Maths and computing teachers need a small two-wheeled drawing robot. Pupils program it by radio from a calculator or computer, and it drives over paper with an ordinary whiteboard marker, which it lifts and lowers itself. It should also measure the distance to an obstacle ahead, show its state by a coloured light and carry light brick models on its sides.

The buyer supplies schools with class sets. One faulty robot brings back a whole set, so wrong plugs, lost screws and rough marker changes must do no harm. School staff should be able to change the battery with a common screwdriver. It is a middle-priced product for dry classrooms.

The maker moulds plastics and assembles small electronics by hand. Its moulds may have three side slides at most, and its benches have only hand tools and simple jigs.

It must accept:
- a marker 128 mm long with a 10 mm barrel; its 9 mm neck ends at a shoulder 22.5 mm from the tip
- USB-C for charging and data
- two four-pin sensor plugs at 2 mm pitch
- brick pins in 4.8 mm holes at 8 mm pitch

| Target | Value |
|---|---|
| Yearly volume | 20,000 |
| Size with marker | at most 220 long, 175 wide, 135 mm high |
| Mass, ready to draw | at most 850 g |
| Marker mass | up to 10 g |
| Speed | 0.2 m/s |
| Running time | 2.6 h at 7.4 V and 6.5 W |
| Drawing | a 200 mm square closes within 3 mm after calibration |
| Lifted marker | at least 3 mm off the paper |
| Distance sensing | 0.05 to 2 m |
| Hand on the roof | 100 N |
| Thumb pushing the marker home | 50 N |
| Nose against a wall | 50 N |
| Electric toy safety | EN IEC 62115; the battery cover keeps its screw |

The designer's answer:

**Corners decide the layout**

A pupil's square shows every fault at its corners. If the nib stands 20 mm off the axle line, each turn on the spot draws an arc of 20 mm radius. The nib therefore belongs under the middle of the axle, with a motor on each side.

The third support goes 105.5 mm behind the axle. A swivel castor would push the tail sideways whenever it flips round on reversing. A 12 mm steel ball has no trail and does not do this. It runs under an acetal dome of 6.4 mm radius, which bears on its top and cannot wedge it.

**Steps instead of gears**

Geared DC motors with encoders would be lighter. But 2° of gear play is 1.6 mm at a 45 mm wheel radius, half the closing error allowed. I choose stepper motors with the wheels straight on their shafts. A sixteenth of a 1.8° step moves the tread π × 90 / 3200 = 0.088 mm.

At the 850 g limit, accelerating at 1 m/s² takes 0.85 N. I allow 0.4 N for rolling and 0.25 N for the marker's drag. That is 1.5 N, or 0.034 N m a wheel. A 42 mm motor only 20 mm long holds 0.14 N m at 1 A, so it gives about 0.057 N m at 0.41 A. The price is mass: the two motors weigh 266 g.

The motors' own ball bearings carry the wheels. With 100 N on the roof 30 mm behind the axle, each wheel carries about 39 N including its share of the weight. At 20 mm from the motor's face this bends the 5 mm shaft to 64 MPa, which is modest for steel. The wheels are glass-filled nylon, for stiff spokes and a firm D seat, with silicone tyres for grip.

**A marker that cannot jam**

A vertical slide is the obvious lift, but its friction would take a varying share of a nib force of only a few tenths of a newton. A rocking sleeve turns on a 3 mm pin, where friction acts at 1.5 mm radius against a 45 mm lever. The marker leans 25° on the paper, which leaves room behind it for the lift.

The pin lies 45 mm ahead of the nib and 28.5 mm up. On the paper the spring gives about 0.29 N at 40.5 mm, and the pen's weight brings the moment to about 14 N mm. At a paper friction of 0.5 the nib presses with 14 / (45 + 14.25) = 0.24 N going forward and 14 / (45 − 14.25) = 0.46 N in reverse. It would lock only in reverse, at a friction of 45 / 28.5 = 1.6.

**Keeping a thumb out of the servo**

A 50 N push on the marker puts about 31 N on the sleeve's toe. On a servo arm 9.5 mm long that is 0.29 N m, twice the small servo's 0.15 N m stall torque. A face cam solves this. Lifted, the toe stands on a level part of the cam, and the force passes through the cam's rim into a cover below it. The cam floats 0.4 mm on the servo's spline, so the gears carry none of the push.

The cam rises 7.6 mm over 120°, a slope of 21°. Lifting the toe's half newton needs under 0.005 N m, against 0.05 N m rated.

The sleeve is acetal, which slides well on pin and cam and can form the two springy fingers that grip the marker.

**One moulding holds the geometry**

Motors on brackets in the floor, with the pen hung from a lid, would put the case joint between nib and axle. Instead the PC-ABS shell carries the motors, pen unit, board and nose. Each motor is screwed to a flank, and the pen's guide hangs from three bosses in the same moulding. The ABS base closes it with six screws from below.

At 20,000 a year, injection moulding suits all the plastic pieces. It asks for even walls, about 2 mm in the shell, and draft. The shell's three slides are spent on the two flanks and the tail. The nose opening therefore widens downward and leaves the mould with the core, and a separate front panel fills it.

**Energy, heat and the balance on the ball**

Running for 2.6 h at 6.5 W takes 16.9 Wh. Two 18650 cells in series hold 7.4 × 2.6 = 19.2 Wh, and the difference covers conversion losses and cut-off. One such cell would hold half of that.

The pack lies behind the axle, which brings the load on the ball to an estimated 1.4 N. Braking at the motors' peak of 0.078 N m each makes 3.5 N at the floor. With the centre of mass about 45 mm up, that is 156 N mm against 1.4 × 105.5 = 148 N mm. The nose could just dip, so the controller ramps the braking at 1 m/s² as well, which takes 0.85 N and 38 N mm.

In steady drawing each motor makes 2 × 0.41² × 3.5 = 1.2 W of heat. Twelve floor slots behind the motors' backs, about 610 mm² in all, let air in. Louvres high in the tail let it out.

**Eyes, plugs and leads**

An infrared sensor is smaller, but its reading can depend on the obstacle's colour and gloss. An ultrasonic module with two 16 mm cans avoids that. The cans sit 1.3 mm behind the panel's front edge.

The board hangs over the battery with all parts but the lamp on its lower face, and its outside sockets at the tail. If all leads shared one connector series, the servo's three-way plug and the four-way one at the front of the ranger's lead could enter a motor's socket. The motors therefore have plugs of 1.5 mm pitch and the servo one of 1.25 mm, against 2 mm for the ranger and 2.5 mm for the battery, and none mates with another. Both small series carry 1 A; a motor's phase peaks at 0.8 A and the stalled servo draws 0.7 A. The motors' plugs are alike, but each lead is too short for the other's socket. The ranger's lead has four ways at the nose and five at the board, so it cannot be fitted the wrong way round. All motors are fixed to the body, so no lead crosses a moving joint. Moulded combs hold the ranger's and servo's leads.

**Building and opening it**

The shell lies on its roof. In go the light pipe, the motors, the board and the finished pen unit, then the nose with its ranger, and the plugs. The base follows with its ball, then the battery and its door, the wheels and last the marker. Besides screwing, plugging, gluing and soldering, the bench drills and reams the pen's pivot holes in line, presses in the pin, taps the door's screw hole and sets the insert behind it hot. Hand tools and simple jigs can do that.

For service, one screw opens the battery door. The screw's waist turns freely in the door's tapped hole, so it stays with the door. Each wheel comes off with one screw.

**Check against the brief**

- Volume: the moulded pieces suit 20,000 a year.
- Size: met. 195.5 mm long over the rails beside the power knob, 155 mm wide over the wheel screws, about 118 mm high with the marker down.
- Mass: 760 g estimated; to be weighed.
- Marker mass: met. The usual marker weighs 7.1 g, and one of 10 g adds only about 0.5 N mm to the 14 N mm that lower the pen.
- Speed: met by calculation. 255°/s on a 45 mm radius is 0.2 m/s.
- Running time: 16.9 of 19.2 Wh; to be tested.
- Square within 3 mm: to be tested.
- Lifted marker: met, 4.0 mm under the round nib.
- Distance sensing: to be tested, above all for echoes from the table.
- Roof, thumb and nose loads: to be tested on mouldings. Only the load paths and the shaft are worked out here.
- EN IEC 62115: the captive screw is met; the rest is to be tested.
- Wrong plugs: met inside. Motors, servo, ranger and battery have four series that do not mate. The ranger's front plug still enters its own lead's socket on the board, but the lead's other end then fits nowhere, so no current flows. The two sensor ports at the tail are alike and share the ranger's series. A resettable fuse and signal resistors are planned for each; whether they withstand a wrongly wired sensor is to be tested.
- Lost screws: the door's is captive, and those of the wheels and motors have locking patches, whose hold in use is to be tested.
- Battery change: one cross-head screw; finger room at the plug is to be tested.
- Interfaces: the marker, USB-C, sensor plugs and brick pins all have their places. The radio is not drawn, and is to be tested once its module and aerial have a place on the board.
- Middle price: not costed. Parts, moulds and assembly have to be priced before release.

I accept some weak spots. There are no encoders, so a wheel that is held loses steps unnoticed. A stretched tyre stands about 0.7 mm proud. The ball does not rise with it, so the pen's pin stands 0.7 × 150.5 / 105.5 = 1.0 mm higher. The pen's overtravel takes this up, but the nib moves about 0.7 mm forward of its place. The ball follows the fresh line about half a second later and may smear slow ink. This stays open until ordinary markers have been tried on paper; if they smear, the ball must move sideways off the nib's track. On very slick floors it slides instead of rolling. The marker seats fully only with the pen lifted, so the controller parks it there. It also stands well above the roof, and a fall from a desk is not covered.

That fall I do not accept, because it could crush the lithium cells or spring their door. Before release the rover has to be dropped from desk height with pack and marker in, and if the cells don't stay whole and shut in, the battery bay and its door must be stiffened, at the cost of some of the 90 g that the estimated mass leaves free. Until then this need is missed: where and how much to stiffen has to be worked out from the drops, and the model has no such stiffening yet.

design.py (build123d, millimetres) builds the pieces and their assembly, and ends with product, the parts list, where each made piece names the folder of its shop programs. Its other words: bodies: what moves as one, the first standing still; joins: how the copies of a body hold; joints: a tree, each at 0 in the pose drawn; holds_by: the pair that keeps a setting, or hand, or load; flexible: thin and springy; stops: copies that meet at the end of a range; followers: pushed along until they touch; rolls: how it runs on the floor; springs: their two ends; cables: drawn only; order: each copy with the way it comes from, and how far; show: about six seconds of the product at work; along: threaded on before the wire is fixed; yearly: how many are made in a year; spec: the ratings, loads, sizes and flows of such a product; turn: leaves its place by turning; drives: what moves each axis; tools: tool points with their payload. Part 1 of 2:

FILE: design.py
"""Two-wheeled classroom drawing rover: two stepper wheels, a rear ball, a servo-lifted marker and an ultrasonic ranger.
x runs along the axle to the left wheel, the nose points to -y, and the lowered marker meets the paper at the origin."""
import functools
import math

from build123d import *


DRAFT = 1
WALL = 2
THIN = 1.8  # wall of the smaller mouldings
RIB = 1.2
ROOT_R = 0.6  # in inside corners
GAP = 0.2  # between mouldings
PLAY = 0.3  # across a moulded sliding fit

# Wheels; their own z runs outward from the middle of the tyre
TYRE_R, TYRE_W, TYRE_EDGE_R = 45, 9, 0.7
AXLE_Z, TRACK = TYRE_R, 135
TREADS, TREAD_W, TREAD_L, TREAD_DEEP = 90, 6.4, 1.8, 0.3
RIM_R, RIM_T = 39.8, 1.5
RIDGE_W, RIDGE_H, TYRE_GRIP = 3.6, 2.5, 0.85  # the tyre's bore is 2 % under size, and stretches over a ridge
# Stretched on, the tread stands about 0.7 higher than drawn, which the pen's overtravel takes up
SPOKES, SPOKE_ROOT_W, SPOKE_TIP_W, SPOKE_WALL, SPOKE_WEB = 6, 6.1, 4.6, 1.1, 1.6
WINDOW_HUB_R, WINDOW_RIM_R = 2, 4.8
HEX_R, HEX_TOP, HEX_TAPER, HEX_EDGE_R, SPOKE_EDGE_R = 9, 7.5, 10, 1.2, 0.3
HUB_END, HUB_END_R, GUSSET_R = -13.5, 10.5, 21.5
HUB_R, HUB_CORE_R, HUB_SLOT_W, D_SEAT_L, HUB_CHAMFER = 4.3, 7.4, 3.2, 6, 0.6  # coring and bore of the hub
WHEEL_TURN = {-1: 89, 1: 72}

# Shell
HEM_Z, HALF_W, TAIL_Y, EDGE_R = 22.5, 50.5, 122.5, 7
WAIST_Y, WAIST_R, NOSE_TAPER = -24, 60, 15
BONNET_SLOPE, BOOT_SLOPE = 18.5, 21
ROOF = [(-16, 73, 40), (45, 79, 400), (98, 79, 30)]  # y, z and blend radius of each bend
SNOUT_Y = -55
SNOUT = [(-57.5, 41.5, 40.8, 59.1, 7.1), (-60, 40.8, 40, 58.1, 7), (-62.5, 39.8, 38.5, 56.4, 6.6),  # y, half widths at hem and top, height, corner radius
         (-65, 38.4, 36, 54, 5.6), (-67.5, 36.7, 33.3, 51.7, 4.6), (-70.5, 34.6, 30, 49, 3.6)]
NOSE_Y, NOSE_EDGE_R = SNOUT[-1][0], 1.5
SWEEP = [(50, HEM_Z, 8), (70, 33.5, 30), (120, 46, 6)]  # the hem rises over the blue base: y, z, blend radius
LINE_W, LINE_DEEP, AIM_LINE_END = 0.5, 0.15, 70
FLANK_LINE = [(-59, 10), (-59, 52.3), (-18, 66.3), (45, 72.3), (98, 72.3), (113, 66.5), (113, 10)]  # seam of the side slides
FLANK_LINE_R = 2
PEN_HOLE_Y, PEN_HOLE, PEN_HOLE_DRAFT = -32, (15.5, 18), 2
BRICK_Y, BRICK_Z, BRICK_X, BRICKS = 96, 60.3, 54.5, 3
BRICK_PITCH, BRICK_BORE, BRICK_CBORE, BRICK_CBORE_DEEP, BRICK_BAR = 8, 4.8, 6.2, 0.8, 7.6  # LEGO Technic pin holes
PAD_W, PAD_H, PAD_RELIEF, SPOT_X, SPOT_D = 7, 5.6, 0.23, 49.5, 6.4  # motor seats and screw faces
BOSS_D, PILOT_D, CLEAR_D = 5.8, 2.3, 3.2  # for 2.9 thread-forming screws
MOAT_D, MOAT_DEEP = 8.4, 0.5  # thins the roof round each boss against sink
SMALL_BOSS_D, SMALL_PILOT_D, SMALL_CLEAR_D = 4.2, 1.6, 2.2  # for 2.0 thread-forming screws
CASE_SCREWS = [(side * x, y) for x, y in ((34, -38), (41, 33), (41, 110)) for side in (-1, 1)]
CASE_JOINT_Z = 54
COMBS, COMB_Z, COMB_W, COMB_DEEP = [(-22, -23.5), (-22, 25), (22, 25)], 46, 5, 8  # wire holders
COMB_MOUTH, COMB_SLOT, COMB_END = 2, 1.1, 0.94  # each slot only narrows, and wedges the wires by their insulation
LOUVRES, LOUVRE_PITCH, LOUVRE, LOUVRE_Z = 17, 4, (2, 5.5), 62  # warm air leaves high in the tail
GUARD, GUARD_PITCH, GUARD_Y = (12, 1.4), 10.8, 125  # two rails that stand further out than the power knob
LAMP_Y, PIPE_D, PIPE_Z, PIPE_FLANGE_D, PIPE_FLANGE_T, COLLAR_Z = 80, 4, 65.7, 6.4, 1.2, 73

# Front panel and ranger
PANEL_Y, PANEL_FACE_Y = -70.2, -64.7
PANEL_BACK_Y = PANEL_FACE_Y + THIN
PANEL_EDGE = [(28, 16.5), (32.3, 22.7), (28, 47)]  # x, z of its corners
PANEL_CORNER_R, PANEL_HEEL_R, PANEL_RIM, NOTCH_W, NOTCH_DEEP = 1.8, 1.5, 2, 4, 0.8
EAR_X, EAR_Y, EAR_W, EAR_Z = 21, -49.5, 9, 43.5
CAN_D, CAN_L, CAN_MOUTH_D, CAN_PITCH, CAN_Z, CAN_Y, CAN_BORE = 16, 12, 12.6, 26, 28.8, -68.9, 16.8
MESH_PITCH, MESH_WIRE, MESH_SET = 0.95, 0.25, 0.4
RANGER_W, RANGER_H, RANGER_HOLES, PCB_T = 45, 20, (41, 16), 1.6  # HC-SR04 outline
RANGER_Y = CAN_Y + CAN_L
CHIN_W, CHIN_Y, CHIN_Z, CHIN_T = 48.4, -53.6, 17.3, 1.3

# Base
FLOOR_Z, FLOOR_R, TUB_R = 21.8, 2, 3
DECK_Z = FLOOR_Z + THIN
BASE_FRONT = [(32.5, PANEL_BACK_Y + GAP), (44, -52)]  # cut front corners
TUB_Y, TUB_T, LIP_T, LIP_Z = 53, 2.3, 1.4, 27
WELL_D, TOWER_WALL, SEAT_T, SPIGOT_DEEP = 6.4, 1.5, 2, 1  # screw towers
STAYS = [(-1, 0, 94), (1, 0, 94), (0, -32, 0), (0, 32, 0)]  # ribs that line the wall up with the shell: side, x, y
VENTS, VENT_X, VENT_Y, VENT_PITCH, VENT_W, VENT_L = 3, 20.5, 15, 4, 2, 26  # 610 mm2 of open floor behind the motors' backs
PEN_SLOT_Y, PEN_SLOT = -10, (19, 24)
BAY_Y, BAY_W, BAY_L, BAY_TOP, REBATE = 65.2, 86, 38.6, 44.3, 1
PLUG_WINDOW = (24, 36.6)  # a finger's room on each side of the battery plug
DOOR_SCREW_Y, DOOR_EAR_D, TAB_X, TAB_W, TAB_REACH, TAB_LIFT = 39.5, 10, 24, 7, 2.4, 0.15
INSERT_D, INSERT_L = 4, 4
CAPTIVE_D, CAPTIVE_L, CAPTIVE_THREAD, CAPTIVE_WAIST = 3, 10, 3.8, 2.2  # the door's M3 screw stays with it (EN IEC 62115)
DOOR_BOSS_D, INSERT_Z = 6, FLOOR_Z + CAPTIVE_L - INSERT_L
PACK_L, PACK_W, PACK_T, PACK_X, PACK_PLAY = 68, 37, 18.6, -8.3, 0.6  # two 18650 cells side by side
PACK_STOP_L, PACK_STOP_H, PACK_STOP_FOOT, PACK_STOP_LEAD = 22, 9, 8, (2, 3.5)
FOAM, FOAM_R = (56, 26, 3), 3  # squeezed by 30 %

# Rear ball
BALL_D, BALL_Y, CUP_R, CUP_Z, CUP_KNEE_Z, CUP_LIP_R = 12, 105.5, 11.8, 3.7, 5.8, 7.8
CUP_EAR_X, CUP_EAR_D, CUP_BORE_R, CUP_MOUTH_R = 16.5, 8, 9.8, 5.7
SEAT_FLANGE_R, SEAT_FLANGE_T, SEAT_BORE_R, SEAT_DOME_R = 10.8, 1.2, 8.1, 6.4

# Stepper: NEMA 17 face, 20 long, D shaft with a tapped end
MOTOR_X, MOTOR_S, MOTOR_L, MOTOR_CORNER, MOTOR_FRONT, MOTOR_REAR = 47.5, 42.3, 20, 4.5, 5, 6
MOTOR_P, MOTOR_TAP_DEEP, MOTOR_PILOT, MOTOR_PILOT_H, MOTOR_LEAD_Z = 31, 4.5, 22, 2, -16.4
SHAFT_D, SHAFT_L, SHAFT_FLAT, FLAT_L, SHAFT_TAP_DEEP = 5, 24, 4.5, 15, 9
SHAFT_END = MOTOR_X + SHAFT_L - TRACK / 2  # in the wheel's z

# Pen unit. The marker's sleeve rocks on a pin that lies low and far ahead of the nib, so that the paper's drag can't lock it: 14 N mm of spring
# and weight give 14 / (45 + 28.5 mu) newtons going forward and 14 / (45 - 28.5 mu) in reverse, which is 0.24 and 0.46 N at a friction of 0.5.
PIVOT_Y, PIVOT_Z, PIVOT_D, PIVOT_L, PIVOT_PRESS, PIVOT_PLAY = -45, 28.5, 3, 30, 0.05, 0.05  # ISO 2338 pin in reamed holes
PEN_LEAN, NIB_AT = 25, (0.5, 0.1)  # on the paper the round nib touches under the middle of the axle
PEN_RAISE, PEN_DROP, OVERLIFT = 5, 8, 0.5  # degrees from the raised pen to the paper and to its two stops
MARKER_D, MARKER_L, MARKER_STEP, MARKER_END_D, NIB_D, NIB_L = 10, 128, 118, 8.4, 3.8, 4
NECK_D, SHOULDER, SHOULDER_L = 9, 22.5, 0.5
# In the sleeve, s runs up the marker from its tip, and v square to it toward the tail
SLEEVE_S, SLEEVE_TOP, SLEEVE_R, SLEEVE_END_R, SLEEVE_BORE_R, BARREL_R, RING_BORE_R = 20, 67, 7.1, 6.4, 5.15, 5.05, 4.55
RING_S = SHOULDER + RING_BORE_R - NECK_D / 2
FINGER_S, FINGER_L, FINGER_W, FINGER_SLIT, GRIP, GRIP_L, PAD_ANGLE = 24, 18, 9, 1.2, 0.4, 2.5, 45  # they hold the marker with 5 N
ROCKER_HUB_D, ROCKER_HUB_L, ARM_S, ARM_W = 6.6, 23.6, (33, 63), 8
TOE_Z, TOE_H, TOE_T, TOE_END_Y, TOE_HEEL_Y = 36.5, 5, 2.6, 4.6, -2.8  # it rides on the cam
SPRING_Y, SPRING_D, SPRING_WIRE, SPRING_COILS, SPRING_L, SPRING_FREE, SPRING_PIP = -4.5, 4.6, 0.3, 14, 10, 18, 2
GUIDE_Z = TOE_Z + TOE_H + SPRING_L  # under the guide's deck
GUIDE_W, GUIDE_WALL, GUIDE_FRONT, GUIDE_REAR, GUIDE_LOW, GUIDE_DRAFT = ROCKER_HUB_L + 2 * GAP, 1.7, -49.3, 32, 24.6, 0.6
GUIDE_SLOT_Y, GUIDE_SLOT = -27, (2 * SLEEVE_R + 0.8, 26.5)  # its sides back the sleeve against a knock
FEET, FOOT_D = [(x, y, GUIDE_Z + SEAT_T) for x, y in ((-18.6, -37), (18.6, -37), (0, 38.5))], 9.4  # x, y, z of the shell's bosses
CAM_Y, CAM_Z, CAM_R, CAM_WALL, CAM_FLOOR, CAM_HUB_D, CAM_FLOAT = 12, 26.4, 10.7, 2.4, 1.6, 7.6, 0.4
CAM_RISE, CAM_DWELL, CAM_RAMP, CAM_SWING = 7.6, 22, 120, 160
COVER_TOP, COVER_FLOOR, COVER_BORE_R, COVER_FLANGE_T, COVER_SPIGOT, COVER_EAR_D = 30.1, THIN, CAM_R + 0.5, 2.6, 0.8, 7.4
COVER_SCREWS = [(side * 15, 4) for side in (-1, 1)]
# 9 g servo
SERVO_L, SERVO_W, SERVO_UP, SERVO_DOWN, SERVO_AXIS = 22.8, 12.2, 6.8, 15.9, 6.1
SERVO_EARS, SERVO_EAR_T, SERVO_PITCH, SERVO_COLLAR_D, SERVO_COLLAR_H, SERVO_GEAR_D, SERVO_GEAR_X = 32.3, 2.5, 27.8, 11.6, 4, 5.6, 6.6
SPLINE_D, SPLINE_ROOT_D, SPLINE_TEETH, SPLINE_H = 4.8, 4.4, 21, 3
SERVO_X, SERVO_MID = SERVO_UP + SERVO_COLLAR_H, SERVO_L / 2 - SERVO_AXIS
SERVO_Z = GUIDE_Z + WALL + SERVO_EAR_T
SERVO_SCREWS, SERVO_BOSS_H = [(0, CAM_Y + SERVO_MID + side * SERVO_PITCH / 2) for side in (-1, 1)], 4.5

# Main board, parts downward; its own x is the rover's -x
BOARD_W, BOARD_FRONT, BOARD_REAR, BOARD_Z, BOARD_R = 70, 47, 119, 55, 2
BOARD_SCREWS = [(side * 30.5, y) for y in (58.6, 114.5) for side in (-1, 1)]
# Side-entry lead sockets: pitch, end, mouth, heel, height, depth, wall, and how far the plug stands out
PH = (2, 1.95, 6.25, 1.35, 4.8, 4.9, 0.55, 2)  # JST PH
ZH = (1.5, 1.5, 5, 1.3, 3.7, 4, 0.45, 2)  # JST ZH
PICOBLADE = (1.25, 1.5, 4.3, 1.2, 3.4, 3.7, 0.4, 2)  # Molex PicoBlade
PH_PITCH, PH_H, PH_DEEP = PH[0], PH[4], PH[5]
XH_PITCH, XH_SIZE, XH_MATED = 2.5, (9.9, 5.8, 7), 9.8  # JST XH, top entry
LEAD_Y, PORT_Y, USB_Y, SWITCH_Y = 53, 116, 115.5, 116  # the ports' mouths lie flush with the tail
LEAD_X = {"right motor": -27, "ranger": -13, "servo": 12, "left motor": 27}
LEAD_WAYS = {"right motor": 4, "ranger": 5, "servo": 3, "left motor": 4}  # unlike leads have unlike plugs, so that they can't be swapped
LEAD_SERIES = {"right motor": ZH, "ranger": PH, "servo": PICOBLADE, "left motor": ZH}  # none mates with another
RANGER_EMPTY_WAY = 2  # keeps +5V apart from the signals
PORT_X, USB_X, SWITCH_X, BATTERY_SOCKET = (-19.5, -7), 7, 20.5, (29.5, 66.2)
USB_SIZE, USB_MOUTH, USB_WINDOW = (8.94, 7.35, 3.26), (8.34, 2.56), (13, 7)  # USB Type-C receptacle and room for its plug
PORT_WINDOW, SWITCH_WINDOW = (10.7, 6.2), (7.6, 4.8)
SWITCH_SIZE, SWITCH_TRAVEL, LEVER, SWITCH_PEGS = (8.6, 4.5, 4.4), 2, (2, 4, 1.5), 4.1
KNOB, KNOB_FLANGE, KNOB_Y = (4.6, 4, 5.5), (12.6, 4.1, 1.1), 118.45
LAMP_PITCH, WIRE_D, PLUG_GRIP = 1.27, 1.1, 0.06

LOW = (Align.CENTER, Align.CENTER, Align.MIN)
HIGH = (Align.CENTER, Align.CENTER, Align.MAX)
PIVOT = Pos(0, PIVOT_Y, PIVOT_Z)
PEN = PIVOT * Rot(PEN_RAISE, 0, 0) * PIVOT.inverse() * Location((0, *NIB_AT), (PEN_LEAN, 0, 0))
ROCKER_HUB = PEN.inverse() * PIVOT  # in the sleeve


def tan(degrees):
    return math.tan(math.radians(degrees))


def polar(r, degrees):
    return r * math.cos(math.radians(degrees)), r * math.sin(math.radians(degrees))


def row(count, pitch):
    return [(k - (count - 1) / 2) * pitch for k in range(count)]


def roof_z(y):
    """Height of the roof's straight runs at y."""
    (y0, z0, _), (y1, z1, _), (y2, z2, _) = ROOF
    return min(z0 + (y - y0) * tan(BONNET_SLOPE), z0 + (y - y0) * (z1 - z0) / (y1 - y0), z1, z2 - (y - y2) * tan(BOOT_SLOPE))


def turned(outline):
    """A solid of revolution about z through (radius, z) points."""
    with BuildPart(mode=Mode.PRIVATE) as body:
        with BuildSketch(Plane.XZ):
            Polygon(*outline, align=None)
        revolve(axis=Axis.Z)
    return body.part


def block(width, length, z0, z1, radius=0.0, draft=DRAFT):
    """A drafted block that is width x length at z0 and narrows toward z1."""
    with BuildPart(mode=Mode.PRIVATE) as body:
        for z in (z0, z1):
            less = abs(z - z0) * tan(draft)
            with BuildSketch(Plane.XY.offset(z)):
                if radius:
                    RectangleRounded(width - 2 * less, length - 2 * less, radius - less)
                else:
                    Rectangle(width - 2 * less, length - 2 * less)
        loft(ruled=True)
    return body.part


def post(diameter, z0, z1, draft=DRAFT):
    """A round boss or pin of that diameter at z0, which widens toward z1."""
    return turned([(0, z0), (diameter / 2, z0), (diameter / 2 + abs(z1 - z0) * tan(draft), z1), (0, z1)])


def boss(diameter, z0, z1):
    """A drafted boss of that diameter at its top z0, blended into the floor at z1."""
    foot = diameter / 2 + (z0 - z1) * tan(DRAFT)
    with BuildPart(mode=Mode.PRIVATE) as body:
        with BuildSketch(Plane.XZ) as section:
            Polygon((0, z1 - 0.2), (foot + 1, z1 - 0.2), (foot + 1, z1), (foot, z1), (diameter / 2, z0), (0, z0), align=None)
            fillet(section.vertices().sort_by_distance((foot, z1, 0))[0], ROOT_R)
        revolve(axis=Axis.Z)
    return body.part


def pilot_hole(diameter, z0, z1):
    """A cored hole for a thread-forming screw that enters at z0, with its lead-in."""
    lead = math.copysign(0.4, z1 - z0)
    return turned([(0, z0), (diameter / 2 + 0.3, z0), (diameter / 2, z0 + lead), (diameter / 2 - abs(z1 - z0) * tan(0.55), z1), (0, z1)])


# ---------------------------------------------------------------- shell

def plan(inset, z):
    """The body's outline from above at height z."""
    w = HALF_W - (z - HEM_Z) * tan(DRAFT)
    tail, nose = TAIL_Y + w - HALF_W, w - (WAIST_Y + 80) * tan(NOSE_TAPER)
    with BuildSketch(mode=Mode.PRIVATE) as outline:
        Polygon((nose, -80), (w, WAIST_Y), (w, tail), (-w, tail), (-w, WAIST_Y), (-nose, -80), align=None)
        fillet(outline.vertices().filter_by_position(Axis.Y, WAIST_Y - 1, WAIST_Y + 1), WAIST_R)
        if inset:
            offset(amount=-inset)
    return outline.sketch


@functools.cache
def hull(inset):
    """The solid body, that far inside the shell's skin."""
    foot, low = HEM_Z - 10, HEM_Z - 5 - inset
    with BuildPart(mode=Mode.PRIVATE) as body:
        with BuildSketch(Plane.XY.offset(foot)):
            add(plan(inset, foot))
        extrude(amount=75, taper=DRAFT)
        with BuildSketch(Plane.YZ) as side:
            Polygon((-90, 0), (135, 0), (135, roof_z(135)), *[bend[:2] for bend in ROOF[::-1]], (-90, roof_z(-90)), align=None)
            for y, _, radius in ROOF:
                fillet(side.vertices().filter_by_position(Axis.X, y - 0.1, y + 0.1), radius)
            if inset:
                offset(amount=-inset)
        extrude(amount=60, both=True, mode=Mode.INTERSECT)
        at_tail = lambda edge: edge.center().Y > TAIL_Y - EDGE_R
        eaves = [e for e in body.edges() if e.bounding_box().min.Z > 40 and e.center().Y > NOSE_Y - 5 and (abs(e.center().X) > 1 or at_tail(e))]
        corners = [e for e in body.edges() if at_tail(e) and e.bounding_box().size.Z > 20]
        fillet(eaves + corners, EDGE_R - inset)
        split(bisect_by=Plane.XY.offset(low))
        split(bisect_by=Plane.XZ.offset(-SNOUT_Y), keep=Keep.BOTTOM)
        sections = [body.faces().sort_by(Axis.Y)[0]]
        for y, hem, top, height, radius in SNOUT:
            wall = inset * min(1 + (SNOUT_Y - y) / 25, 1.35)  # thicker where the skin slants
            bottom = hem + (hem - top) * (HEM_Z - low) / (height - HEM_Z)
            with BuildSketch(Plane.XZ.offset(-y), mode=Mode.PRIVATE) as section:
                Polygon((wall - bottom, low), (bottom - wall, low), (top - wall, height - wall), (wall - top, height - wall), align=None)
                fillet(section.vertices().group_by(Axis.Y)[-1], radius - inset)
            sections.append(section.sketch.face())
        loft(sections)
    return body.part


def under_hem(drop=0.0):
    """All that lies below the shell's lower edge."""
    with BuildPart(mode=Mode.PRIVATE) as body:
        with BuildSketch(Plane.YZ) as side:
            Polygon((-150, -50), (200, -50), (200, SWEEP[-1][1] - drop), *[(y, z - drop) for y, z, _ in SWEEP[::-1]], (-150, HEM_Z - drop), align=None)
            for y, _, radius in SWEEP:
                fillet(side.vertices().filter_by_position(Axis.X, y - 0.1, y + 0.1), radius)
        extrude(amount=120, both=True)
    return body.part


def panel_outline(grow):
    with BuildSketch(mode=Mode.PRIVATE) as outline:
        Polygon(*PANEL_EDGE, *[(-x, z) for x, z in PANEL_EDGE[::-1]], align=None)
        if grow:
            offset(amount=grow, kind=Kind.INTERSECTION)
        fillet(outline.vertices(), max(PANEL_CORNER_R + grow, 0.8))
    return outline.sketch


def flank(side, x):
    """The plane at x on that side, facing out; its sketch's y is up."""
    return Plane((side * x, 0, 0), x_dir=(0, side, 0), z_dir=(side, 0, 0))


def flank_outline(grow):
    """What a side slide forms of the flank, on the YZ plane."""
    with BuildSketch(mode=Mode.PRIVATE) as outline:
        Polygon(*FLANK_LINE[::-1], align=None)
        fillet(outline.vertices(), FLANK_LINE_R)
        if grow:
            offset(amount=grow)
    return outline.sketch


def flank_holes(side):
    """Pilot bore and screw holes of a motor (NEMA 17), and the brick-pin holes, as the side slide's pins."""
    with BuildPart(mode=Mode.PRIVATE) as pins:
        with BuildSketch(flank(side, MOTOR_X)):
            with Locations((0, AXLE_Z)):
                Circle((MOTOR_PILOT + GAP) / 2)
                with GridLocations(MOTOR_P, MOTOR_P, 2, 2):
                    Circle(CLEAR_D / 2 + 0.1)
            with Locations(*[(side * (BRICK_Y + y), BRICK_Z) for y in row(BRICKS, BRICK_PITCH)]):
                Circle(BRICK_BORE / 2)
        extrude(amount=10)
    return pins.part


def tail_windows():
    """Openings for two expansion ports, USB-C, the power switch and the warm air, as the tail slide's pins"""
    windows = [*[(x, PH_H, PORT_WINDOW) for x in PORT_X], (USB_X, USB_SIZE[2], USB_WINDOW), (SWITCH_X, SWITCH_SIZE[2], SWITCH_WINDOW)]
    with BuildPart(mode=Mode.PRIVATE) as pins:
        for x, height, size in windows:
            with Locations(Location((x, TAIL_Y - 3, BOARD_Z - height / 2), (-90, 0, 0))):
                add(block(*size, 0, 6, 1, -DRAFT))
        with Locations(*[Location((x, TAIL_Y - 3.5, LOUVRE_Z), (-90, 0, 0)) for x in row(LOUVRES, LOUVRE_PITCH)]):
            add(block(*LOUVRE, 0, 6.5, 0.8, -DRAFT))
    return pins.part


def pen_hole():
    """The opening in which the marker rocks."""
    with BuildPart(mode=Mode.PRIVATE) as hole:
        with BuildSketch(Plane.XY.offset(roof_z(PEN_HOLE_Y) - 6)):
            with Locations((0, PEN_HOLE_Y)):
                SlotOverall(*PEN_HOLE[::-1], rotation=90)
        extrude(amount=12, taper=-PEN_HOLE_DRAFT)
    return hole.part


SHELL_BOSSES = [*[(x, y, CASE_JOINT_Z) for x, y in CASE_SCREWS], *[(x, y, BOARD_Z + PCB_T) for x, y in BOARD_SCREWS], *FEET,
                *[(side * EAR_X, EAR_Y, EAR_Z + SEAT_T) for side in (-1, 1)]]


def make_shell():
    with BuildPart() as inner:  # bosses, motor seats, wire holders and the light pipe's collar
        for x, y, z in SHELL_BOSSES:
            with Locations((x, y)):
                add(post(BOSS_D, z, roof_z(y) + 1, 0.6))
        for x, y in COMBS:
            with Locations((x, y)):
                add(block(COMB_W, RIB, COMB_Z, roof_z(y) + 1, draft=-0.6))
            with BuildSketch(Plane((x, y, COMB_Z), x_dir=(1, 0, 0), z_dir=(0, -1, 0))):
                half = [(COMB_MOUTH / 2, 0), (COMB_SLOT / 2, 1.2), (COMB_END / 2, COMB_DEEP)]
                Polygon(*half, *[(-across, up) for across, up in half[::-1]], align=None)
            extrude(amount=RIB, both=True, mode=Mode.SUBTRACT)
        with Locations((0, LAMP_Y)):
            add(post(PIPE_D + 3, COLLAR_Z, roof_z(LAMP_Y)))
        low, high = (AXLE_Z + z for z in row(2, MOTOR_P))
        seats = [(0, low - PAD_H / 2), (0, low + PAD_H / 2), (PAD_RELIEF, low + PAD_H / 2 + 1), (0, high - PAD_H / 2), (0, high + PAD_H / 2)]
        for turn in (0, 180):  # each motor stands on four upright seats, relieved between
            for y in row(2, MOTOR_P):
                with BuildPart(mode=Mode.PRIVATE) as pad:
                    with BuildSketch(Plane.XZ):
                        Polygon(*seats, (PAD_RELIEF - 0.05, high + PAD_H / 2 + 1), (0.05, high + 15), (WALL + 1, high + 15), (WALL + 1, low - PAD_H / 2), align=None)
                    extrude(amount=PAD_W, both=True)
                    add(block(10, PAD_W, low - PAD_H, high + 15, draft=-DRAFT), mode=Mode.INTERSECT)
                with Locations(Rot(0, 0, turn) * Pos(MOTOR_X, y)):
                    add(pad.part)
        add(hull(WALL / 2), mode=Mode.INTERSECT)
    with BuildPart() as moats:
        for x, y, z in SHELL_BOSSES:
            with Locations((x, y)):
                add(post(MOAT_D, roof_z(y) + 1, z))
        add(hull(WALL - MOAT_DEEP), mode=Mode.INTERSECT)
    with BuildPart() as lines:  # aiming line on the roof, and the seam round each flank
        with Locations((0, (NOSE_Y + 0.6 + AIM_LINE_END) / 2, PANEL_EDGE[-1][1] + 1.5)):
            Box(LINE_W, AIM_LINE_END - NOSE_Y - 0.6, 40, align=LOW)
        with BuildSketch(Plane.YZ):
            add(flank_outline(0))
            add(flank_outline(-LINE_W), mode=Mode.SUBTRACT)
        extrude(amount=HALF_W + 5, both=True)
        add(hull(LINE_DEEP), mode=Mode.SUBTRACT)
    with BuildPart() as shell:
        add(hull(0))
        fillet(shell.faces().sort_by(Axis.Y)[0].edges().filter_by(lambda e: e.center().Z > HEM_Z), NOSE_EDGE_R)
        add(hull(WALL), mode=Mode.SUBTRACT)
        add(moats.part, mode=Mode.SUBTRACT)
        add(under_hem(), mode=Mode.SUBTRACT)
        add(lines.part, mode=Mode.SUBTRACT)
        with BuildSketch(Plane.XZ.offset(-PANEL_BACK_Y)):
            add(panel_outline(PLAY))
            with Locations((0, PANEL_EDGE[1][1] + 0.3)):
                Rectangle(2 * (PANEL_EDGE[1][0] + PLAY), 5, align=(Align.CENTER, Align.MAX))
        extrude(amount=10, mode=Mode.SUBTRACT)
        add(inner.part)
        for side in (-1, 1):
            with BuildSketch(flank(side, HALF_W - 1.5)):
                with Locations((side * BRICK_Y, BRICK_Z)):
                    SlotCenterToCenter((BRICKS - 1) * BRICK_PITCH, BRICK_BAR + 0.2)
            extrude(amount=BRICK_X - HALF_W + 1.5, taper=DRAFT)
            with BuildSketch(flank(side, BRICK_X - BRICK_CBORE_DEEP)):
                with Locations(*[(side * (BRICK_Y + y), BRICK_Z) for y in row(BRICKS, BRICK_PITCH)]):
                    Circle(BRICK_CBORE / 2)
            extrude(amount=1, mode=Mode.SUBTRACT)
            with BuildSketch(flank(side, SPOT_X)):
                with Locations((0, AXLE_Z)):
                    with GridLocations(MOTOR_P, MOTOR_P, 2, 2):
                        Circle(SPOT_D / 2)
            extrude(amount=2, mode=Mode.SUBTRACT)
            add(flank_holes(side), mode=Mode.SUBTRACT)
        with BuildPart(mode=Mode.PRIVATE) as rail:
            add(block(*GUARD, 0, GUARD_Y - TAIL_Y + 1, 0.6))
            fillet(rail.faces().sort_by(Axis.Z)[-1].edges(), 0.4)
        with Locations(*[Location((SWITCH_X, TAIL_Y - 1, BOARD_Z - SWITCH_SIZE[2] / 2 + z), (-90, 0, 0)) for z in row(2, GUARD_PITCH)]):
            add(rail.part)
        add(tail_windows(), mode=Mode.SUBTRACT)
        add(pen_hole(), mode=Mode.SUBTRACT)
        add([Pos(x, y) * pilot_hole(PILOT_D, z, roof_z(y) - 0.85 * WALL) for x, y, z in SHELL_BOSSES], mode=Mode.SUBTRACT)
        with Locations((0, LAMP_Y)):
            add(turned([(0, COLLAR_Z), (PIPE_D / 2 + 0.3, COLLAR_Z), (PIPE_D / 2, COLLAR_Z + 0.3), (PIPE_D / 2, 85), (0, 85)]), mode=Mode.SUBTRACT)
    return shell.part


def make_light_pipe():
    top, r, under = roof_z(LAMP_Y) - COLLAR_Z, PIPE_D / 2, -PIPE_FLANGE_T
    with BuildPart() as pipe:
        with BuildSketch(Plane.XZ):
            Polygon((0, PIPE_Z - COLLAR_Z), (r - 0.15, PIPE_Z - COLLAR_Z), (r, under), (PIPE_FLANGE_D / 2, under), (PIPE_FLANGE_D / 2, 0),
                    (r - GAP / 2, 0), (r - GAP / 2, top - 0.3), (r - 0.4, top), (0, top), align=None)
        revolve(axis=Axis.Z)
    return pipe.part


# ---------------------------------------------------------------- front panel

def ear_holes():
    """Screw holes and the recesses that take the shell's bosses, as the slide's pins"""
    seat = EAR_Z + SEAT_T
    pin = turned([(0, EAR_Z - 0.3), (CLEAR_D / 2, EAR_Z - 0.3), (CLEAR_D / 2, seat), (BOSS_D / 2 + 0.1, seat), (BOSS_D / 2 + 0.4, seat + 2), (0, seat + 2)])
    return [Pos(side * EAR_X, EAR_Y) * pin for side in (-1, 1)]


def make_front_panel():
    back, deep = Plane.XZ.offset(-PANEL_BACK_Y), PANEL_BACK_Y - PANEL_Y
    with BuildPart() as panel:
        with BuildSketch(back):
            add(panel_outline(0.1))
        extrude(amount=deep, taper=DRAFT)
        fillet(panel.faces().sort_by(Axis.Y)[-1].edges(), PANEL_HEEL_R)
        with BuildSketch(Plane.XZ.offset(-PANEL_FACE_Y)) as floor:
            add(panel_outline(-PANEL_RIM - 0.2))
        with BuildSketch(Plane.XZ.offset(-PANEL_Y)) as mouth:
            add(panel_outline(-PANEL_RIM))
        loft([floor.sketch.face(), mouth.sketch.face()], mode=Mode.SUBTRACT)
        fillet(panel.faces().filter_by(Plane.XZ).sort_by(Axis.Y)[1].edges(), ROOT_R)
        fillet(panel.faces().sort_by(Axis.Y)[0].edges(), 0.4)
        with BuildSketch(Plane.XY.offset(PANEL_EDGE[0][1] - 1)):  # aiming notch
            Polygon((-NOTCH_W, PANEL_Y - NOTCH_DEEP), (NOTCH_W, PANEL_Y - NOTCH_DEEP), (0, PANEL_Y + NOTCH_DEEP), align=None)
        extrude(amount=PANEL_RIM + 2, mode=Mode.SUBTRACT)
        with BuildSketch(back):
            with Locations(*[(x, CAN_Z) for x in row(2, CAN_PITCH)]):
                Circle(CAN_BORE / 2)
        extrude(amount=THIN, mode=Mode.SUBTRACT)
        stand, peg = RANGER_Y - PANEL_BACK_Y, SMALL_CLEAR_D / 2 - GAP
        for x in row(2, RANGER_HOLES[0]):  # bosses above, and posts with pegs below, carry the ranger
            with Locations(Location((x, RANGER_Y, CAN_Z + RANGER_HOLES[1] / 2), (90, 0, 0))):
                add(post(SMALL_BOSS_D, 0, stand))
                add(pilot_hole(SMALL_PILOT_D, 0, stand + 0.4), mode=Mode.SUBTRACT)
            with Locations(Location((x, RANGER_Y, CAN_Z - RANGER_HOLES[1] / 2), (90, 0, 0))):
                add(turned([(0, -PCB_T), (peg - 0.3, -PCB_T), (peg, 0.3 - PCB_T), (peg, 0), (1.4, 0), (1.48, stand), (0, stand)]))
        with BuildPart():  # ears
            root = PANEL_BACK_Y - PANEL_HEEL_R - EAR_Y
            with BuildSketch(Plane.XY.offset(EAR_Z - 1)):
                with Locations(*[(side * EAR_X, EAR_Y) for side in (-1, 1)]):
                    Circle(EAR_W / 2)
                    Polygon((-EAR_W / 2 - 0.5, root), (EAR_W / 2 + 0.5, root), (EAR_W / 2, 0), (-EAR_W / 2, 0), align=None)
            extrude(amount=6)
            with BuildSketch(Plane.YZ):
                lean = -root * tan(0.6)
                with Locations((EAR_Y, EAR_Z)):
                    Polygon((root, -lean), (-root, lean), (-root, SEAT_T + SPIGOT_DEEP - lean), (root, SEAT_T + SPIGOT_DEEP + lean), align=None)
            extrude(amount=EAR_X + EAR_W, both=True, mode=Mode.INTERSECT)
        add(ear_holes(), mode=Mode.SUBTRACT)
    return panel.part


# ---------------------------------------------------------------- base, battery door and rear ball

def tray_outline(inset, rear):
    """The part of the base that lies inside the shell's hem."""
    (x0, y0), (x1, y1) = BASE_FRONT
    with BuildSketch(mode=Mode.PRIVATE) as outline:
        Polygon((-x0, y0), (x0, y0), (x1, y1), (60, y1), (60, rear), (-60, rear), (-60, y1), (-x1, y1), align=None)
        if inset:
            offset(amount=-inset, kind=Kind.INTERSECTION)
        add(plan(WALL + GAP + inset, FLOOR_Z), mode=Mode.INTERSECT)
    return outline.sketch


def tub_outline(inset):
    """The part of the base that shows under the tail."""
    with BuildSketch(mode=Mode.PRIVATE) as outline:
        add(plan(inset, FLOOR_Z))
        fillet(outline.vertices().group_by(Axis.Y)[-1], EDGE_R - inset)
        with Locations((0, TUB_Y + inset)):
            Rectangle(200, 200, align=(Align.CENTER, Align.MIN), mode=Mode.INTERSECT)
    return outline.sketch


def door_outline(grow):
    with BuildSketch(mode=Mode.PRIVATE) as outline:
        with Locations((0, BAY_Y)):
            RectangleRounded(BAY_W + 2 * (REBATE + grow), BAY_L + 2 * (REBATE + grow), 2.5 + grow)
        with Locations((0, DOOR_SCREW_Y + DOOR_EAR_D / 2)):
            SlotCenterToCenter(DOOR_EAR_D, DOOR_EAR_D + 2 * grow, rotation=90)
    return outline.sketch


def chin_pocket():
    """Room for the ranger's lower edge, open toward the front panel."""
    return Pos(0, CHIN_Y - CHIN_T - 6) * block(CHIN_W - 2 * CHIN_T, 12, CHIN_Z + CHIN_T, LIP_Z + 1, draft=-DRAFT)


def tab_slots():
    """Slots in the battery bay's rear wall for the door's tabs"""
    return [Pos(side * TAB_X, BAY_Y + BAY_L / 2 + 1.3) * block(TAB_W + 1, 4.4, DECK_Z, BAY_TOP + THIN + 1, draft=-DRAFT) for side in (-1, 1)]


def make_base():
    with BuildPart() as tub:
        with BuildSketch(Plane.XY.offset(FLOOR_Z)):
            add(tub_outline(0))
        extrude(amount=30, taper=DRAFT)
        fillet([e for e in tub.edges().group_by(Axis.Z)[0] if e.center().Y > TUB_Y + 1], TUB_R)
        add(under_hem(GAP), mode=Mode.INTERSECT)
    with BuildPart() as base:
        with BuildSketch(Plane.XY.offset(FLOOR_Z)):
            add(tray_outline(0, TUB_Y + 4))
        extrude(amount=LIP_Z - FLOOR_Z, taper=DRAFT)
        fillet([e for e in base.edges().group_by(Axis.Z)[0] if BASE_FRONT[0][1] + 0.1 < e.center().Y < TUB_Y], FLOOR_R)
        add(tub.part)
        with BuildSketch(Plane.XY.offset(DECK_Z)):
            add(tray_outline(LIP_T, TUB_Y + 8))
        extrude(amount=6, taper=-DRAFT, mode=Mode.SUBTRACT)
        with BuildSketch(Plane.XY.offset(DECK_Z)):
            add(tub_outline(TUB_T))
        extrude(amount=30, taper=-DRAFT, mode=Mode.SUBTRACT)
        add(block(2 * HALF_W, MOTOR_S + 2, DECK_Z, LIP_Z + 1, draft=-5), mode=Mode.SUBTRACT)  # the lip stops at the motors
        with BuildPart() as chin:
            with Locations((0, CHIN_Y - 10)):
                add(block(CHIN_W, 20, CHIN_Z, DECK_Z, draft=-DRAFT))
            fillet(chin.edges().filter_by(lambda e: e.center().Z < DECK_Z - 1), 1.5)
            split(bisect_by=Plane.XZ.offset(-BASE_FRONT[0][1]), keep=Keep.BOTTOM)
        add(chin_pocket(), mode=Mode.SUBTRACT)
        # everything from here on lies inside or underneath
        for side, x, y in STAYS:
            top = 38.5 if side else SWEEP[-1][1] - 1
            with Locations(Location((side * HALF_W, y), (0, 0, -90 * side)) if side else Location((x, TAIL_Y))):
                with Locations((0, -3.2)):
                    add(block(RIB + 0.4, 3.6, DECK_Z, top, draft=0.6))
                with Locations((0, -4.2)):
                    add(block(RIB + 0.5, 3.7, DECK_Z, top + 5, draft=0.6))
        tower_top, well_top = CASE_JOINT_Z + SPIGOT_DEEP, CASE_JOINT_Z - SEAT_T
        with Locations(*CASE_SCREWS):
            add(boss(WELL_D + 2 * TOWER_WALL, tower_top, DECK_Z))
            add(post(WELL_D, well_top, FLOOR_Z), mode=Mode.SUBTRACT)
            add(post(CLEAR_D, well_top, CASE_JOINT_Z, 0), mode=Mode.SUBTRACT)
            add(post(BOSS_D + GAP, CASE_JOINT_Z, tower_top, 12), mode=Mode.SUBTRACT)
        with Locations((0, BAY_Y)):
            add(block(BAY_W + 2 * THIN, BAY_L + 2 * THIN, DECK_Z, BAY_TOP + THIN, 1.5 + THIN))
        with BuildSketch(Plane.XY.offset(DECK_Z)):
            add(door_outline(THIN))
        extrude(amount=1.6)
        with Locations((0, DOOR_SCREW_Y)):
            add(post(DOOR_BOSS_D + 2 * (PLAY + TOWER_WALL), INSERT_Z + THIN, DECK_Z))
            add(post(2 * INSERT_D - 0.4, INSERT_Z + INSERT_L + 3.5, INSERT_Z + THIN))
            add(post(DOOR_BOSS_D + 2 * PLAY, INSERT_Z, DECK_Z, 4), mode=Mode.SUBTRACT)
            add(post(INSERT_D, INSERT_Z, INSERT_Z + INSERT_L + 2, 0), mode=Mode.SUBTRACT)
        with BuildSketch(Plane.XY.offset(FLOOR_Z)):
            add(door_outline(0))
        extrude(amount=THIN, mode=Mode.SUBTRACT)
        with Locations((0, BAY_Y)):
            add(block(BAY_W, BAY_L, DECK_Z, BAY_TOP, 1.5), mode=Mode.SUBTRACT)
        with Locations((BATTERY_SOCKET[0], BAY_Y)):
            add(block(*PLUG_WINDOW, BAY_TOP, BAY_TOP + THIN, 1.5), mode=Mode.SUBTRACT)
        add(tab_slots(), mode=Mode.SUBTRACT)
        with Locations(*[(x, BALL_Y) for x in row(2, 2 * CUP_EAR_X)]):
            add(boss(BOSS_D, FLOOR_Z + 10, DECK_Z))
            add(pilot_hole(PILOT_D, FLOOR_Z, FLOOR_Z + 8.5), mode=Mode.SUBTRACT)
        with Locations((0, BALL_Y)):  # spigot for the ball's seat
            add(turned([(SEAT_BORE_R - 1.3, FLOOR_Z), (SEAT_BORE_R - 1.2, FLOOR_Z - 1.2), (SEAT_BORE_R - 0.35, FLOOR_Z - 1.2), (SEAT_BORE_R - 0.1, FLOOR_Z)]))
        with BuildSketch(Plane.XY.offset(FLOOR_Z)):
            with Locations((0, PEN_SLOT_Y)):
                SlotOverall(*PEN_SLOT[::-1], rotation=90)
            with GridLocations(2 * VENT_X, 2 * VENT_Y, 2, 2):
                with GridLocations(VENT_PITCH, 0, VENTS, 1):
                    SlotOverall(VENT_L, VENT_W, rotation=90)
        extrude(amount=THIN, mode=Mode.SUBTRACT)
    return base.part


def make_battery_door():
    """The screw is run once through the door's tapped hole, in which its waist then turns freely. Undone, its thread lies in the boss behind."""
    edge, top = BAY_Y + BAY_L / 2 + REBATE, INSERT_Z - FLOOR_Z
    with BuildPart() as door:
        with BuildSketch():
            add(door_outline(-GAP))
        extrude(amount=THIN)
        chamfer(door.faces().sort_by(Axis.Z)[0].edges(), 0.4)
        with Locations((0, DOOR_SCREW_Y)):
            add(post(DOOR_BOSS_D - 0.2, top, THIN))
            add(post(CLEAR_D + 0.2, THIN, top), mode=Mode.SUBTRACT)
            add(post(CAPTIVE_D, 0, THIN, 0), mode=Mode.SUBTRACT)
        lead_x, lead_z = PACK_STOP_LEAD
        with BuildPart(mode=Mode.PRIVATE) as gusset:
            with Locations((PACK_STOP_FOOT, 0)):
                add(block(2 * PACK_STOP_FOOT, RIB, 0, PACK_STOP_H, draft=0.6))
            with BuildSketch(Plane.XZ):
                Polygon((0, 0), (PACK_STOP_FOOT, 0), (lead_x + RIB / 2, PACK_STOP_H - 0.3), (0, PACK_STOP_H - lead_z), align=None)
            extrude(amount=RIB, both=True, mode=Mode.INTERSECT)
        with Locations((PACK_X + PACK_L / 2 + PACK_PLAY, BAY_Y, THIN)):  # two ramped gussets on a rib keep the pack out of its lead's compartment
            with Locations((lead_x + RIB / 2, 0)):
                add(block(RIB, PACK_STOP_L, 0, PACK_STOP_H, draft=0.6))
            with GridLocations(0, PACK_STOP_L - 3, 1, 2):
                add(gusset.part)
        for side in (-1, 1):
            with BuildSketch(Plane.YZ.offset(side * TAB_X)):
                Polygon((edge - 3, THIN), (edge - GAP, THIN), (edge - GAP, THIN + TAB_LIFT), (edge + TAB_REACH - 0.6, THIN + TAB_LIFT), (edge + TAB_REACH, THIN + 0.6),
                        (edge + TAB_REACH, THIN + 1.7), (edge - 2.5, THIN + 1.7), align=None)
            extrude(amount=TAB_W / 2, both=True)
    return door.part


def make_battery_pad():
    with BuildPart() as pad:
        with BuildSketch():
            RectangleRounded(*FOAM[:2], FOAM_R)
        extrude(amount=FOAM[2])
    return pad.part


def make_ball_cup():
    top, under, socket = FLOOR_Z, FLOOR_Z - SEAT_T, BALL_D / 2 + GAP
    with BuildPart() as cup:
        with BuildSketch(Plane.XZ) as section:
            Polygon((CUP_MOUTH_R, CUP_Z), (CUP_MOUTH_R + 0.9, CUP_Z), (CUP_LIP_R, CUP_KNEE_Z), (CUP_R - 0.15, CUP_KNEE_Z), (CUP_R + 0.15, top), (CUP_BORE_R + 0.15, top),
                    (CUP_BORE_R - 0.1, CUP_KNEE_Z + THIN), (socket + 0.1, CUP_KNEE_Z + THIN), (socket, CUP_Z + 1.2), align=None)
            fillet(section.vertices().filter_by_position(Axis.X, CUP_BORE_R - 0.2, CUP_BORE_R), ROOT_R)
            fillet(section.vertices().filter_by_position(Axis.X, CUP_R - 0.2, CUP_R), 2)
        revolve(axis=Axis.Z)
        with BuildSketch(Plane.XY.offset(under)):  # flange
            Circle(CUP_R + 1)
            SlotCenterToCenter(2 * CUP_EAR_X, CUP_EAR_D)
            Circle(CUP_BORE_R + 1, mode=Mode.SUBTRACT)
            with GridLocations(2 * CUP_EAR_X, 0, 2, 1):
                Circle(CLEAR_D / 2, mode=Mode.SUBTRACT)
        extrude(amount=SEAT_T)
        add(post(2 * SEAT_FLANGE_R + GAP, top - SEAT_FLANGE_T, top, 10), mode=Mode.SUBTRACT)
    return cup.part


def make_ball_seat():  # a dome, a little wider than the ball, bears on its top and so can't wedge it
    top, centre, lip = FLOOR_Z, BALL_D - SEAT_DOME_R, BALL_D / 2 + 3.2
    with BuildPart() as seat:
        with BuildSketch(Plane.XZ):
            Polygon((0, lip), (CUP_BORE_R - 0.25, lip), (CUP_BORE_R, top - SEAT_FLANGE_T), (SEAT_FLANGE_R, top - SEAT_FLANGE_T), (SEAT_FLANGE_R, top), (SEAT_BORE_R, top),
                    (SEAT_BORE_R - 0.2, lip + THIN), (0, lip + THIN), align=None)
            with Locations((0, centre)):
                Circle(SEAT_DOME_R + THIN)
                Circle(SEAT_DOME_R, mode=Mode.SUBTRACT)
            with Locations((0, lip)):
                Rectangle(SEAT_FLANGE_R, top - lip, align=(Align.MIN, Align.MIN), mode=Mode.INTERSECT)
        revolve(axis=Axis.Z)
    return seat.part

# ---------------------------------------------------------------- wheels

def window(grow):
    """The opening between two spokes, about the sketch's x axis."""
    half, outer = 180 / SPOKES, RIM_R - RIM_T
    apex = SPOKE_ROOT_W / 2 / math.sin(math.radians(half))
    corner = Vector(polar(outer, half - math.degrees(math.asin(SPOKE_TIP_W / 2 / outer))))
    with BuildSketch(mode=Mode.PRIVATE) as opening:
        with BuildLine():
            Polyline((corner.X, corner.Y), (apex, 0), (corner.X, -corner.Y))
            ThreePointArc((corner.X, -corner.Y), (outer, 0), (corner.X, corner.Y))
        make_face()
        fillet(opening.vertices().group_by(Axis.X)[-1], WINDOW_RIM_R)
        fillet(opening.vertices().sort_by(Axis.X)[0], WINDOW_HUB_R)
        if grow:
            offset(amount=grow)
    return opening.sketch


def spoke_pocket(grow):
    """The hollow of the spoke that lies between the first two windows."""
    with BuildSketch(mode=Mode.PRIVATE) as pocket:
        Polygon((0, 0), polar(50, 180 / SPOKES - 9), polar(50, 180 / SPOKES + 9), align=None)
        Circle(RIM_R - RIM_T + grow, mode=Mode.INTERSECT)
        with Locations(Rotation(0, 0, 180 / SPOKES)):
            Rectangle(RIM_R - 5, SPOKE_ROOT_W, align=(Align.MIN, Align.CENTER))
            Rectangle(2 * (HEX_R + 0.3 - grow), 30, mode=Mode.SUBTRACT)
        with PolarLocations(0, 2, angular_range=720 / SPOKES):
            add(window(SPOKE_WALL - grow), mode=Mode.SUBTRACT)
    return pocket.sketch.faces().sort_by(SortBy.AREA)[-1]


def tyre_bed(less):
    """The rim's outside, with its ridge, from the inner face to the outer."""
    half = [(RIM_R + RIDGE_H, RIDGE_W / 2 - 0.2), (RIM_R, RIDGE_W / 2), (RIM_R - (TYRE_W - RIDGE_W) / 2 * tan(DRAFT), TYRE_W / 2)]
    return [(r - less, -z) for r, z in half[::-1]] + [(r - less, z) for r, z in half]


def hub_slot():
    """Cores out the hub under a spoke"""
    return Rot(0, 0, 180 / SPOKES) * Pos((HUB_R + HUB_CORE_R) / 2, 0) * block(HUB_CORE_R - HUB_R, HUB_SLOT_W, HUB_END, HEX_TOP - 2.2, 0.8, 0.6)


def make_wheel():
    face, lean = TYRE_W / 2, tan(DRAFT)
    with BuildPart() as wheel:
        with BuildSketch(Plane.XZ):
            Polygon((0, HUB_END), (HUB_END_R, HUB_END), (GUSSET_R, -face), *tyre_bed(0), (0, face), align=None)
        revolve(axis=Axis.Z)
        with BuildSketch(Plane.XY.offset(face)):
            RegularPolygon(HEX_R, SPOKES, rotation=180 / SPOKES)
        extrude(amount=HEX_TOP - face, taper=HEX_TAPER)
        fillet(wheel.edges().filter_by(lambda e: e.center().Z > face + 1), HEX_EDGE_R)
        with BuildPart(mode=Mode.PRIVATE) as sector:
            for z, way in ((face, 1), (HUB_END, -1)):
                loft([window(0).face(), Pos(0, 0, z) * window(abs(z) * lean).face()], ruled=True)
                loft([Pos(0, 0, way * SPOKE_WEB / 2) * spoke_pocket(-0.1), Pos(0, 0, z) * spoke_pocket(-0.1 + (abs(z) - SPOKE_WEB / 2) * tan(0.6))], ruled=True)
            add(hub_slot())
        with PolarLocations(0, SPOKES):
            add(sector.part, mode=Mode.SUBTRACT)
        front = wheel.faces().filter_by(Plane.XY).filter_by_position(Axis.Z, face - 0.01, face + 0.01).sort_by(SortBy.AREA)[-1]
        on_hub = lambda edge: max(math.hypot(v.X, v.Y) for v in edge.vertices()) < HEX_R
        fillet([edge for wire in front.inner_wires() for edge in wire.edges() if not on_hub(edge)], SPOKE_EDGE_R)
        # For the motor's 5 mm shaft: a drafted bore with three ribs that centre it, then a D seat
        with BuildPart(mode=Mode.SUBTRACT):
            add(post(SHAFT_D + 0.3, SHAFT_END - D_SEAT_L, HUB_END, 0.6))
            with PolarLocations(SHAFT_D / 2 + 0.02, 3, start_angle=90):
                with Locations((0, 0, HUB_END)):
                    Box(1, 0.8, SHAFT_END - HUB_END, align=(Align.MIN, Align.CENTER, Align.MIN), mode=Mode.SUBTRACT)
        with BuildSketch(Plane.XY.offset(SHAFT_END)):
            Circle(SHAFT_D / 2 + 0.02)
            with Locations((0, SHAFT_FLAT - SHAFT_D / 2 + 0.02)):
                Rectangle(SHAFT_D, SHAFT_D, align=(Align.CENTER, Align.MIN), mode=Mode.SUBTRACT)
        extrude(amount=-D_SEAT_L, mode=Mode.SUBTRACT)
        add(post(SHAFT_D - 0.2, HUB_END + 0.7, HUB_END, 45), mode=Mode.SUBTRACT)
        add(post(CLEAR_D, HEX_TOP - HUB_CHAMFER, SHAFT_END), mode=Mode.SUBTRACT)
        add(post(CLEAR_D, HEX_TOP - HUB_CHAMFER, HEX_TOP, 45), mode=Mode.SUBTRACT)
    return wheel.part


def make_tyre():
    face = TYRE_W / 2
    with BuildPart() as tyre:
        with BuildSketch(Plane.XZ) as section:
            Polygon((TYRE_R, -face), (TYRE_R, face), *tyre_bed(TYRE_GRIP)[::-1], align=None)
            fillet(section.vertices().group_by(Axis.X)[-1], TYRE_EDGE_R)
            chamfer(section.vertices().filter_by(lambda v: v.X < RIM_R + 0.1 and abs(v.Y) > face - 0.1), TYRE_GRIP + 0.3)
        revolve(axis=Axis.Z)
        with PolarLocations(TYRE_R, TREADS):
            Box(2 * TREAD_DEEP, TREAD_L, TREAD_W, mode=Mode.SUBTRACT)
    return tyre.part


# ---------------------------------------------------------------- pen unit

def between_walls(grow, front):
    """The room between the guide's walls, or with their thickness its outside. Both are drafted from the deck down."""
    draft, rise = math.copysign(GUIDE_DRAFT, -grow if grow else 1), PIVOT_Z - GUIDE_LOW
    return Pos(0, front + 50) * block(GUIDE_W + 2 * (grow + rise * tan(draft)), 100, GUIDE_LOW, GUIDE_Z, draft=draft)


def make_pen_guide(reamed=True):
    """A deck on three feet, with two walls that carry the pivot pin and the cam's cover."""
    top, cheek = GUIDE_Z + WALL, PIVOT_Y + 4
    with BuildPart() as guide:
        add(between_walls(GUIDE_WALL, GUIDE_FRONT))
        with Locations((0, (GUIDE_FRONT + cheek) / 2)):  # thicker where the pin is pressed in
            add(block(PIVOT_L, cheek - GUIDE_FRONT, GUIDE_LOW, GUIDE_Z, draft=-GUIDE_DRAFT))
        add(between_walls(0, GUIDE_FRONT + GUIDE_WALL), mode=Mode.SUBTRACT)
        with Locations((0, GUIDE_FRONT)):  # the front wall ends above the sleeve's hub
            add(block(GUIDE_W + 2 * (PIVOT_Z - GUIDE_LOW) * tan(GUIDE_DRAFT), 10, GUIDE_LOW, PIVOT_Z + ROCKER_HUB_D / 2 + 1, draft=GUIDE_DRAFT), mode=Mode.SUBTRACT)
        with BuildSketch(Plane.YZ):
            Polygon((GUIDE_FRONT - 1, GUIDE_LOW), (cheek + 1, GUIDE_LOW), (cheek + 12, COVER_TOP), (CAM_Y + CAM_R, COVER_TOP), (GUIDE_REAR, GUIDE_Z),
                    (GUIDE_FRONT - 1, GUIDE_Z), align=None)
        extrude(amount=PIVOT_L, both=True, mode=Mode.INTERSECT)
        (foot_x, foot_y, _), rear_y = FEET[1], FEET[2][1]
        with BuildSketch(Plane.XY.offset(GUIDE_Z)):
            edge, front = PIVOT_L / 2 + 0.4, GUIDE_FRONT - 0.4
            half = [(edge, front), (edge, cheek - 3), (foot_x + 2, foot_y - 3.5), (foot_x + 3, foot_y + 3), (edge - 1, foot_y + 13), (edge - 1, GUIDE_REAR), (3, rear_y + 3)]
            Polygon(*half, *[(-x, y) for x, y in half[::-1]], align=None)
            with Locations(*[(x, y) for x, y, _ in FEET]):
                Circle(FOOT_D / 2)
        extrude(amount=WALL)
        for x, y, z in FEET:  # a ring round each hole takes the shell's boss
            with Locations((x, y)):
                add(post(FOOT_D - 0.6, z + SPIGOT_DEEP, z))
                add(post(BOSS_D + GAP, z, z + SPIGOT_DEEP, 12), mode=Mode.SUBTRACT)
                add(post(CLEAR_D, GUIDE_Z, z, 0), mode=Mode.SUBTRACT)
        for side in (-1, 1):  # a gusset beside each front foot
            with Locations((side * (GUIDE_W / 2 + 1), foot_y + 4.2)):
                with BuildPart(mode=Mode.PRIVATE) as gusset:
                    add(block(20, RIB + 0.4, GUIDE_Z, GUIDE_Z - 10, draft=GUIDE_DRAFT))
                    with BuildSketch(Plane.XZ):
                        Polygon((0, GUIDE_Z - 10), (side * 7, GUIDE_Z), (0, GUIDE_Z), align=None)
                    extrude(amount=2, both=True, mode=Mode.INTERSECT)
                add(gusset.part)
        seat = COVER_TOP - COVER_SPIGOT
        with Locations(*COVER_SCREWS):
            add(post(SMALL_BOSS_D, seat, top, GUIDE_DRAFT))
            add(pilot_hole(SMALL_PILOT_D, seat, seat + 8), mode=Mode.SUBTRACT)
            add(post(SMALL_CLEAR_D, seat + 9.5, top, GUIDE_DRAFT), mode=Mode.SUBTRACT)
        with Locations(*SERVO_SCREWS):
            add(post(SMALL_BOSS_D, GUIDE_Z - SERVO_BOSS_H, GUIDE_Z))
            add(pilot_hole(SMALL_PILOT_D, top, GUIDE_Z - SERVO_BOSS_H), mode=Mode.SUBTRACT)
        with Locations((0, CAM_Y + SERVO_MID)):
            add(block(SERVO_W + 0.5, SERVO_L + 0.5, GUIDE_Z - SERVO_BOSS_H, top, 0.8, -GUIDE_DRAFT), mode=Mode.SUBTRACT)
        with Locations((0, SPRING_Y)):  # the spring drops over this pin, whose tip is the pen's upper stop
            add(post(SPRING_D - 2.4, TOE_Z + TOE_H + SPRING_PIP + (SPRING_Y - PIVOT_Y) * tan(OVERLIFT), GUIDE_Z, 4))
        with BuildSketch(Plane.XY.offset(GUIDE_Z)):
            with Locations((0, GUIDE_SLOT_Y)):
                SlotOverall(*GUIDE_SLOT[::-1], rotation=90)
        extrude(amount=WALL, mode=Mode.SUBTRACT)
        if reamed:
            add(pivot_hole(), mode=Mode.SUBTRACT)
    return guide.part


def pivot_hole():
    """Drilled and reamed in line. The pin slides through the wall with the lead-in and is pressed into the far one only,
    so that it can't draw the walls onto the sleeve's hub."""
    tight, free, end = (PIVOT_D - PIVOT_PRESS) / 2, (PIVOT_D + PIVOT_PLAY) / 2, PIVOT_L / 2
    return PIVOT * Rot(0, 90, 0) * turned([(0, -end - 1), (tight, -end - 1), (tight, 0), (free, 0), (free, end - 0.4), (free + 1.4, end + 1), (0, end + 1)])


def make_guide_cover():
    """The cam stands in this pan, which takes the push on the marker. Its rim is the pen's lower stop."""
    under = COVER_TOP - COVER_FLANGE_T
    with BuildPart() as cover:
        with BuildSketch(Plane.XY.offset(under)):
            with Locations((0, CAM_Y + 1)):
                RectangleRounded(GUIDE_W + 2 * GUIDE_WALL + 1, 2 * CAM_R + 4, 3)
            with Locations((0, COVER_SCREWS[0][1])):
                SlotCenterToCenter(2 * COVER_SCREWS[1][0], COVER_EAR_D)
        extrude(amount=COVER_FLANGE_T)
        with Locations((0, CAM_Y)):
            add(post(2 * (COVER_BORE_R + THIN), CAM_Z - COVER_FLOOR, COVER_TOP))
            add(post(2 * COVER_BORE_R, COVER_TOP, CAM_Z, -DRAFT), mode=Mode.SUBTRACT)
        with Locations(*COVER_SCREWS):
            add(post(SMALL_BOSS_D + GAP, COVER_TOP - COVER_SPIGOT, COVER_TOP, 12), mode=Mode.SUBTRACT)
            add(post(SMALL_CLEAR_D, under, COVER_TOP, 0), mode=Mode.SUBTRACT)
    return cover.part


def finger_slits():
    """A U-shaped slit in each side frees a finger."""
    with BuildPart(mode=Mode.PRIVATE) as slits:
        with BuildSketch(Plane.YZ):
            with Locations((0, RING_S)):
                Rectangle(FINGER_W + 2 * FINGER_SLIT, FINGER_S - RING_S + 0.5, align=(Align.CENTER, Align.MIN))
            with Locations(*[(v, (RING_S + FINGER_S + FINGER_L) / 2 + 0.25) for v in row(2, FINGER_W + FINGER_SLIT)]):
                SlotOverall(FINGER_S + FINGER_L - RING_S - 0.5, FINGER_SLIT, rotation=90)
            with Locations((0, FINGER_S)):
                Rectangle(FINGER_W, 2, align=(Align.CENTER, Align.MIN), mode=Mode.SUBTRACT)
        extrude(amount=SLEEVE_R + 1, both=True)
    return slits.part


def sleeve_bore():
    """A drafted bore that ends on a closed ring, the marker's seat. Four ribs centre the barrel, and rise to pads that grip it on the fingers' tips."""
    mouth, pad = SLEEVE_BORE_R + (SLEEVE_TOP - RING_S) * tan(0.52), MARKER_D / 2 - GRIP
    with BuildPart(mode=Mode.PRIVATE) as bore:
        with BuildSketch(Plane.XZ):
            Polygon((0, SLEEVE_S), (RING_BORE_R, SLEEVE_S), (RING_BORE_R, RING_S), (SLEEVE_BORE_R, RING_S), (mouth, SLEEVE_TOP - 0.6), (mouth + 0.6, SLEEVE_TOP),
                    (0, SLEEVE_TOP), align=None)
        revolve(axis=Axis.Z)
        for turn in (PAD_ANGLE, -PAD_ANGLE, 180 + PAD_ANGLE, 180 - PAD_ANGLE):
            with BuildSketch(Plane.XZ.rotated((0, 0, turn))):
                Polygon((pad, RING_S), (SLEEVE_R, RING_S), (SLEEVE_R, SLEEVE_TOP), (BARREL_R, SLEEVE_TOP - 3), (BARREL_R, FINGER_S + GRIP_L + 2.5),
                        (pad, FINGER_S + GRIP_L), align=None)
            extrude(amount=RIB / 2, both=True, mode=Mode.SUBTRACT)
    return bore.part
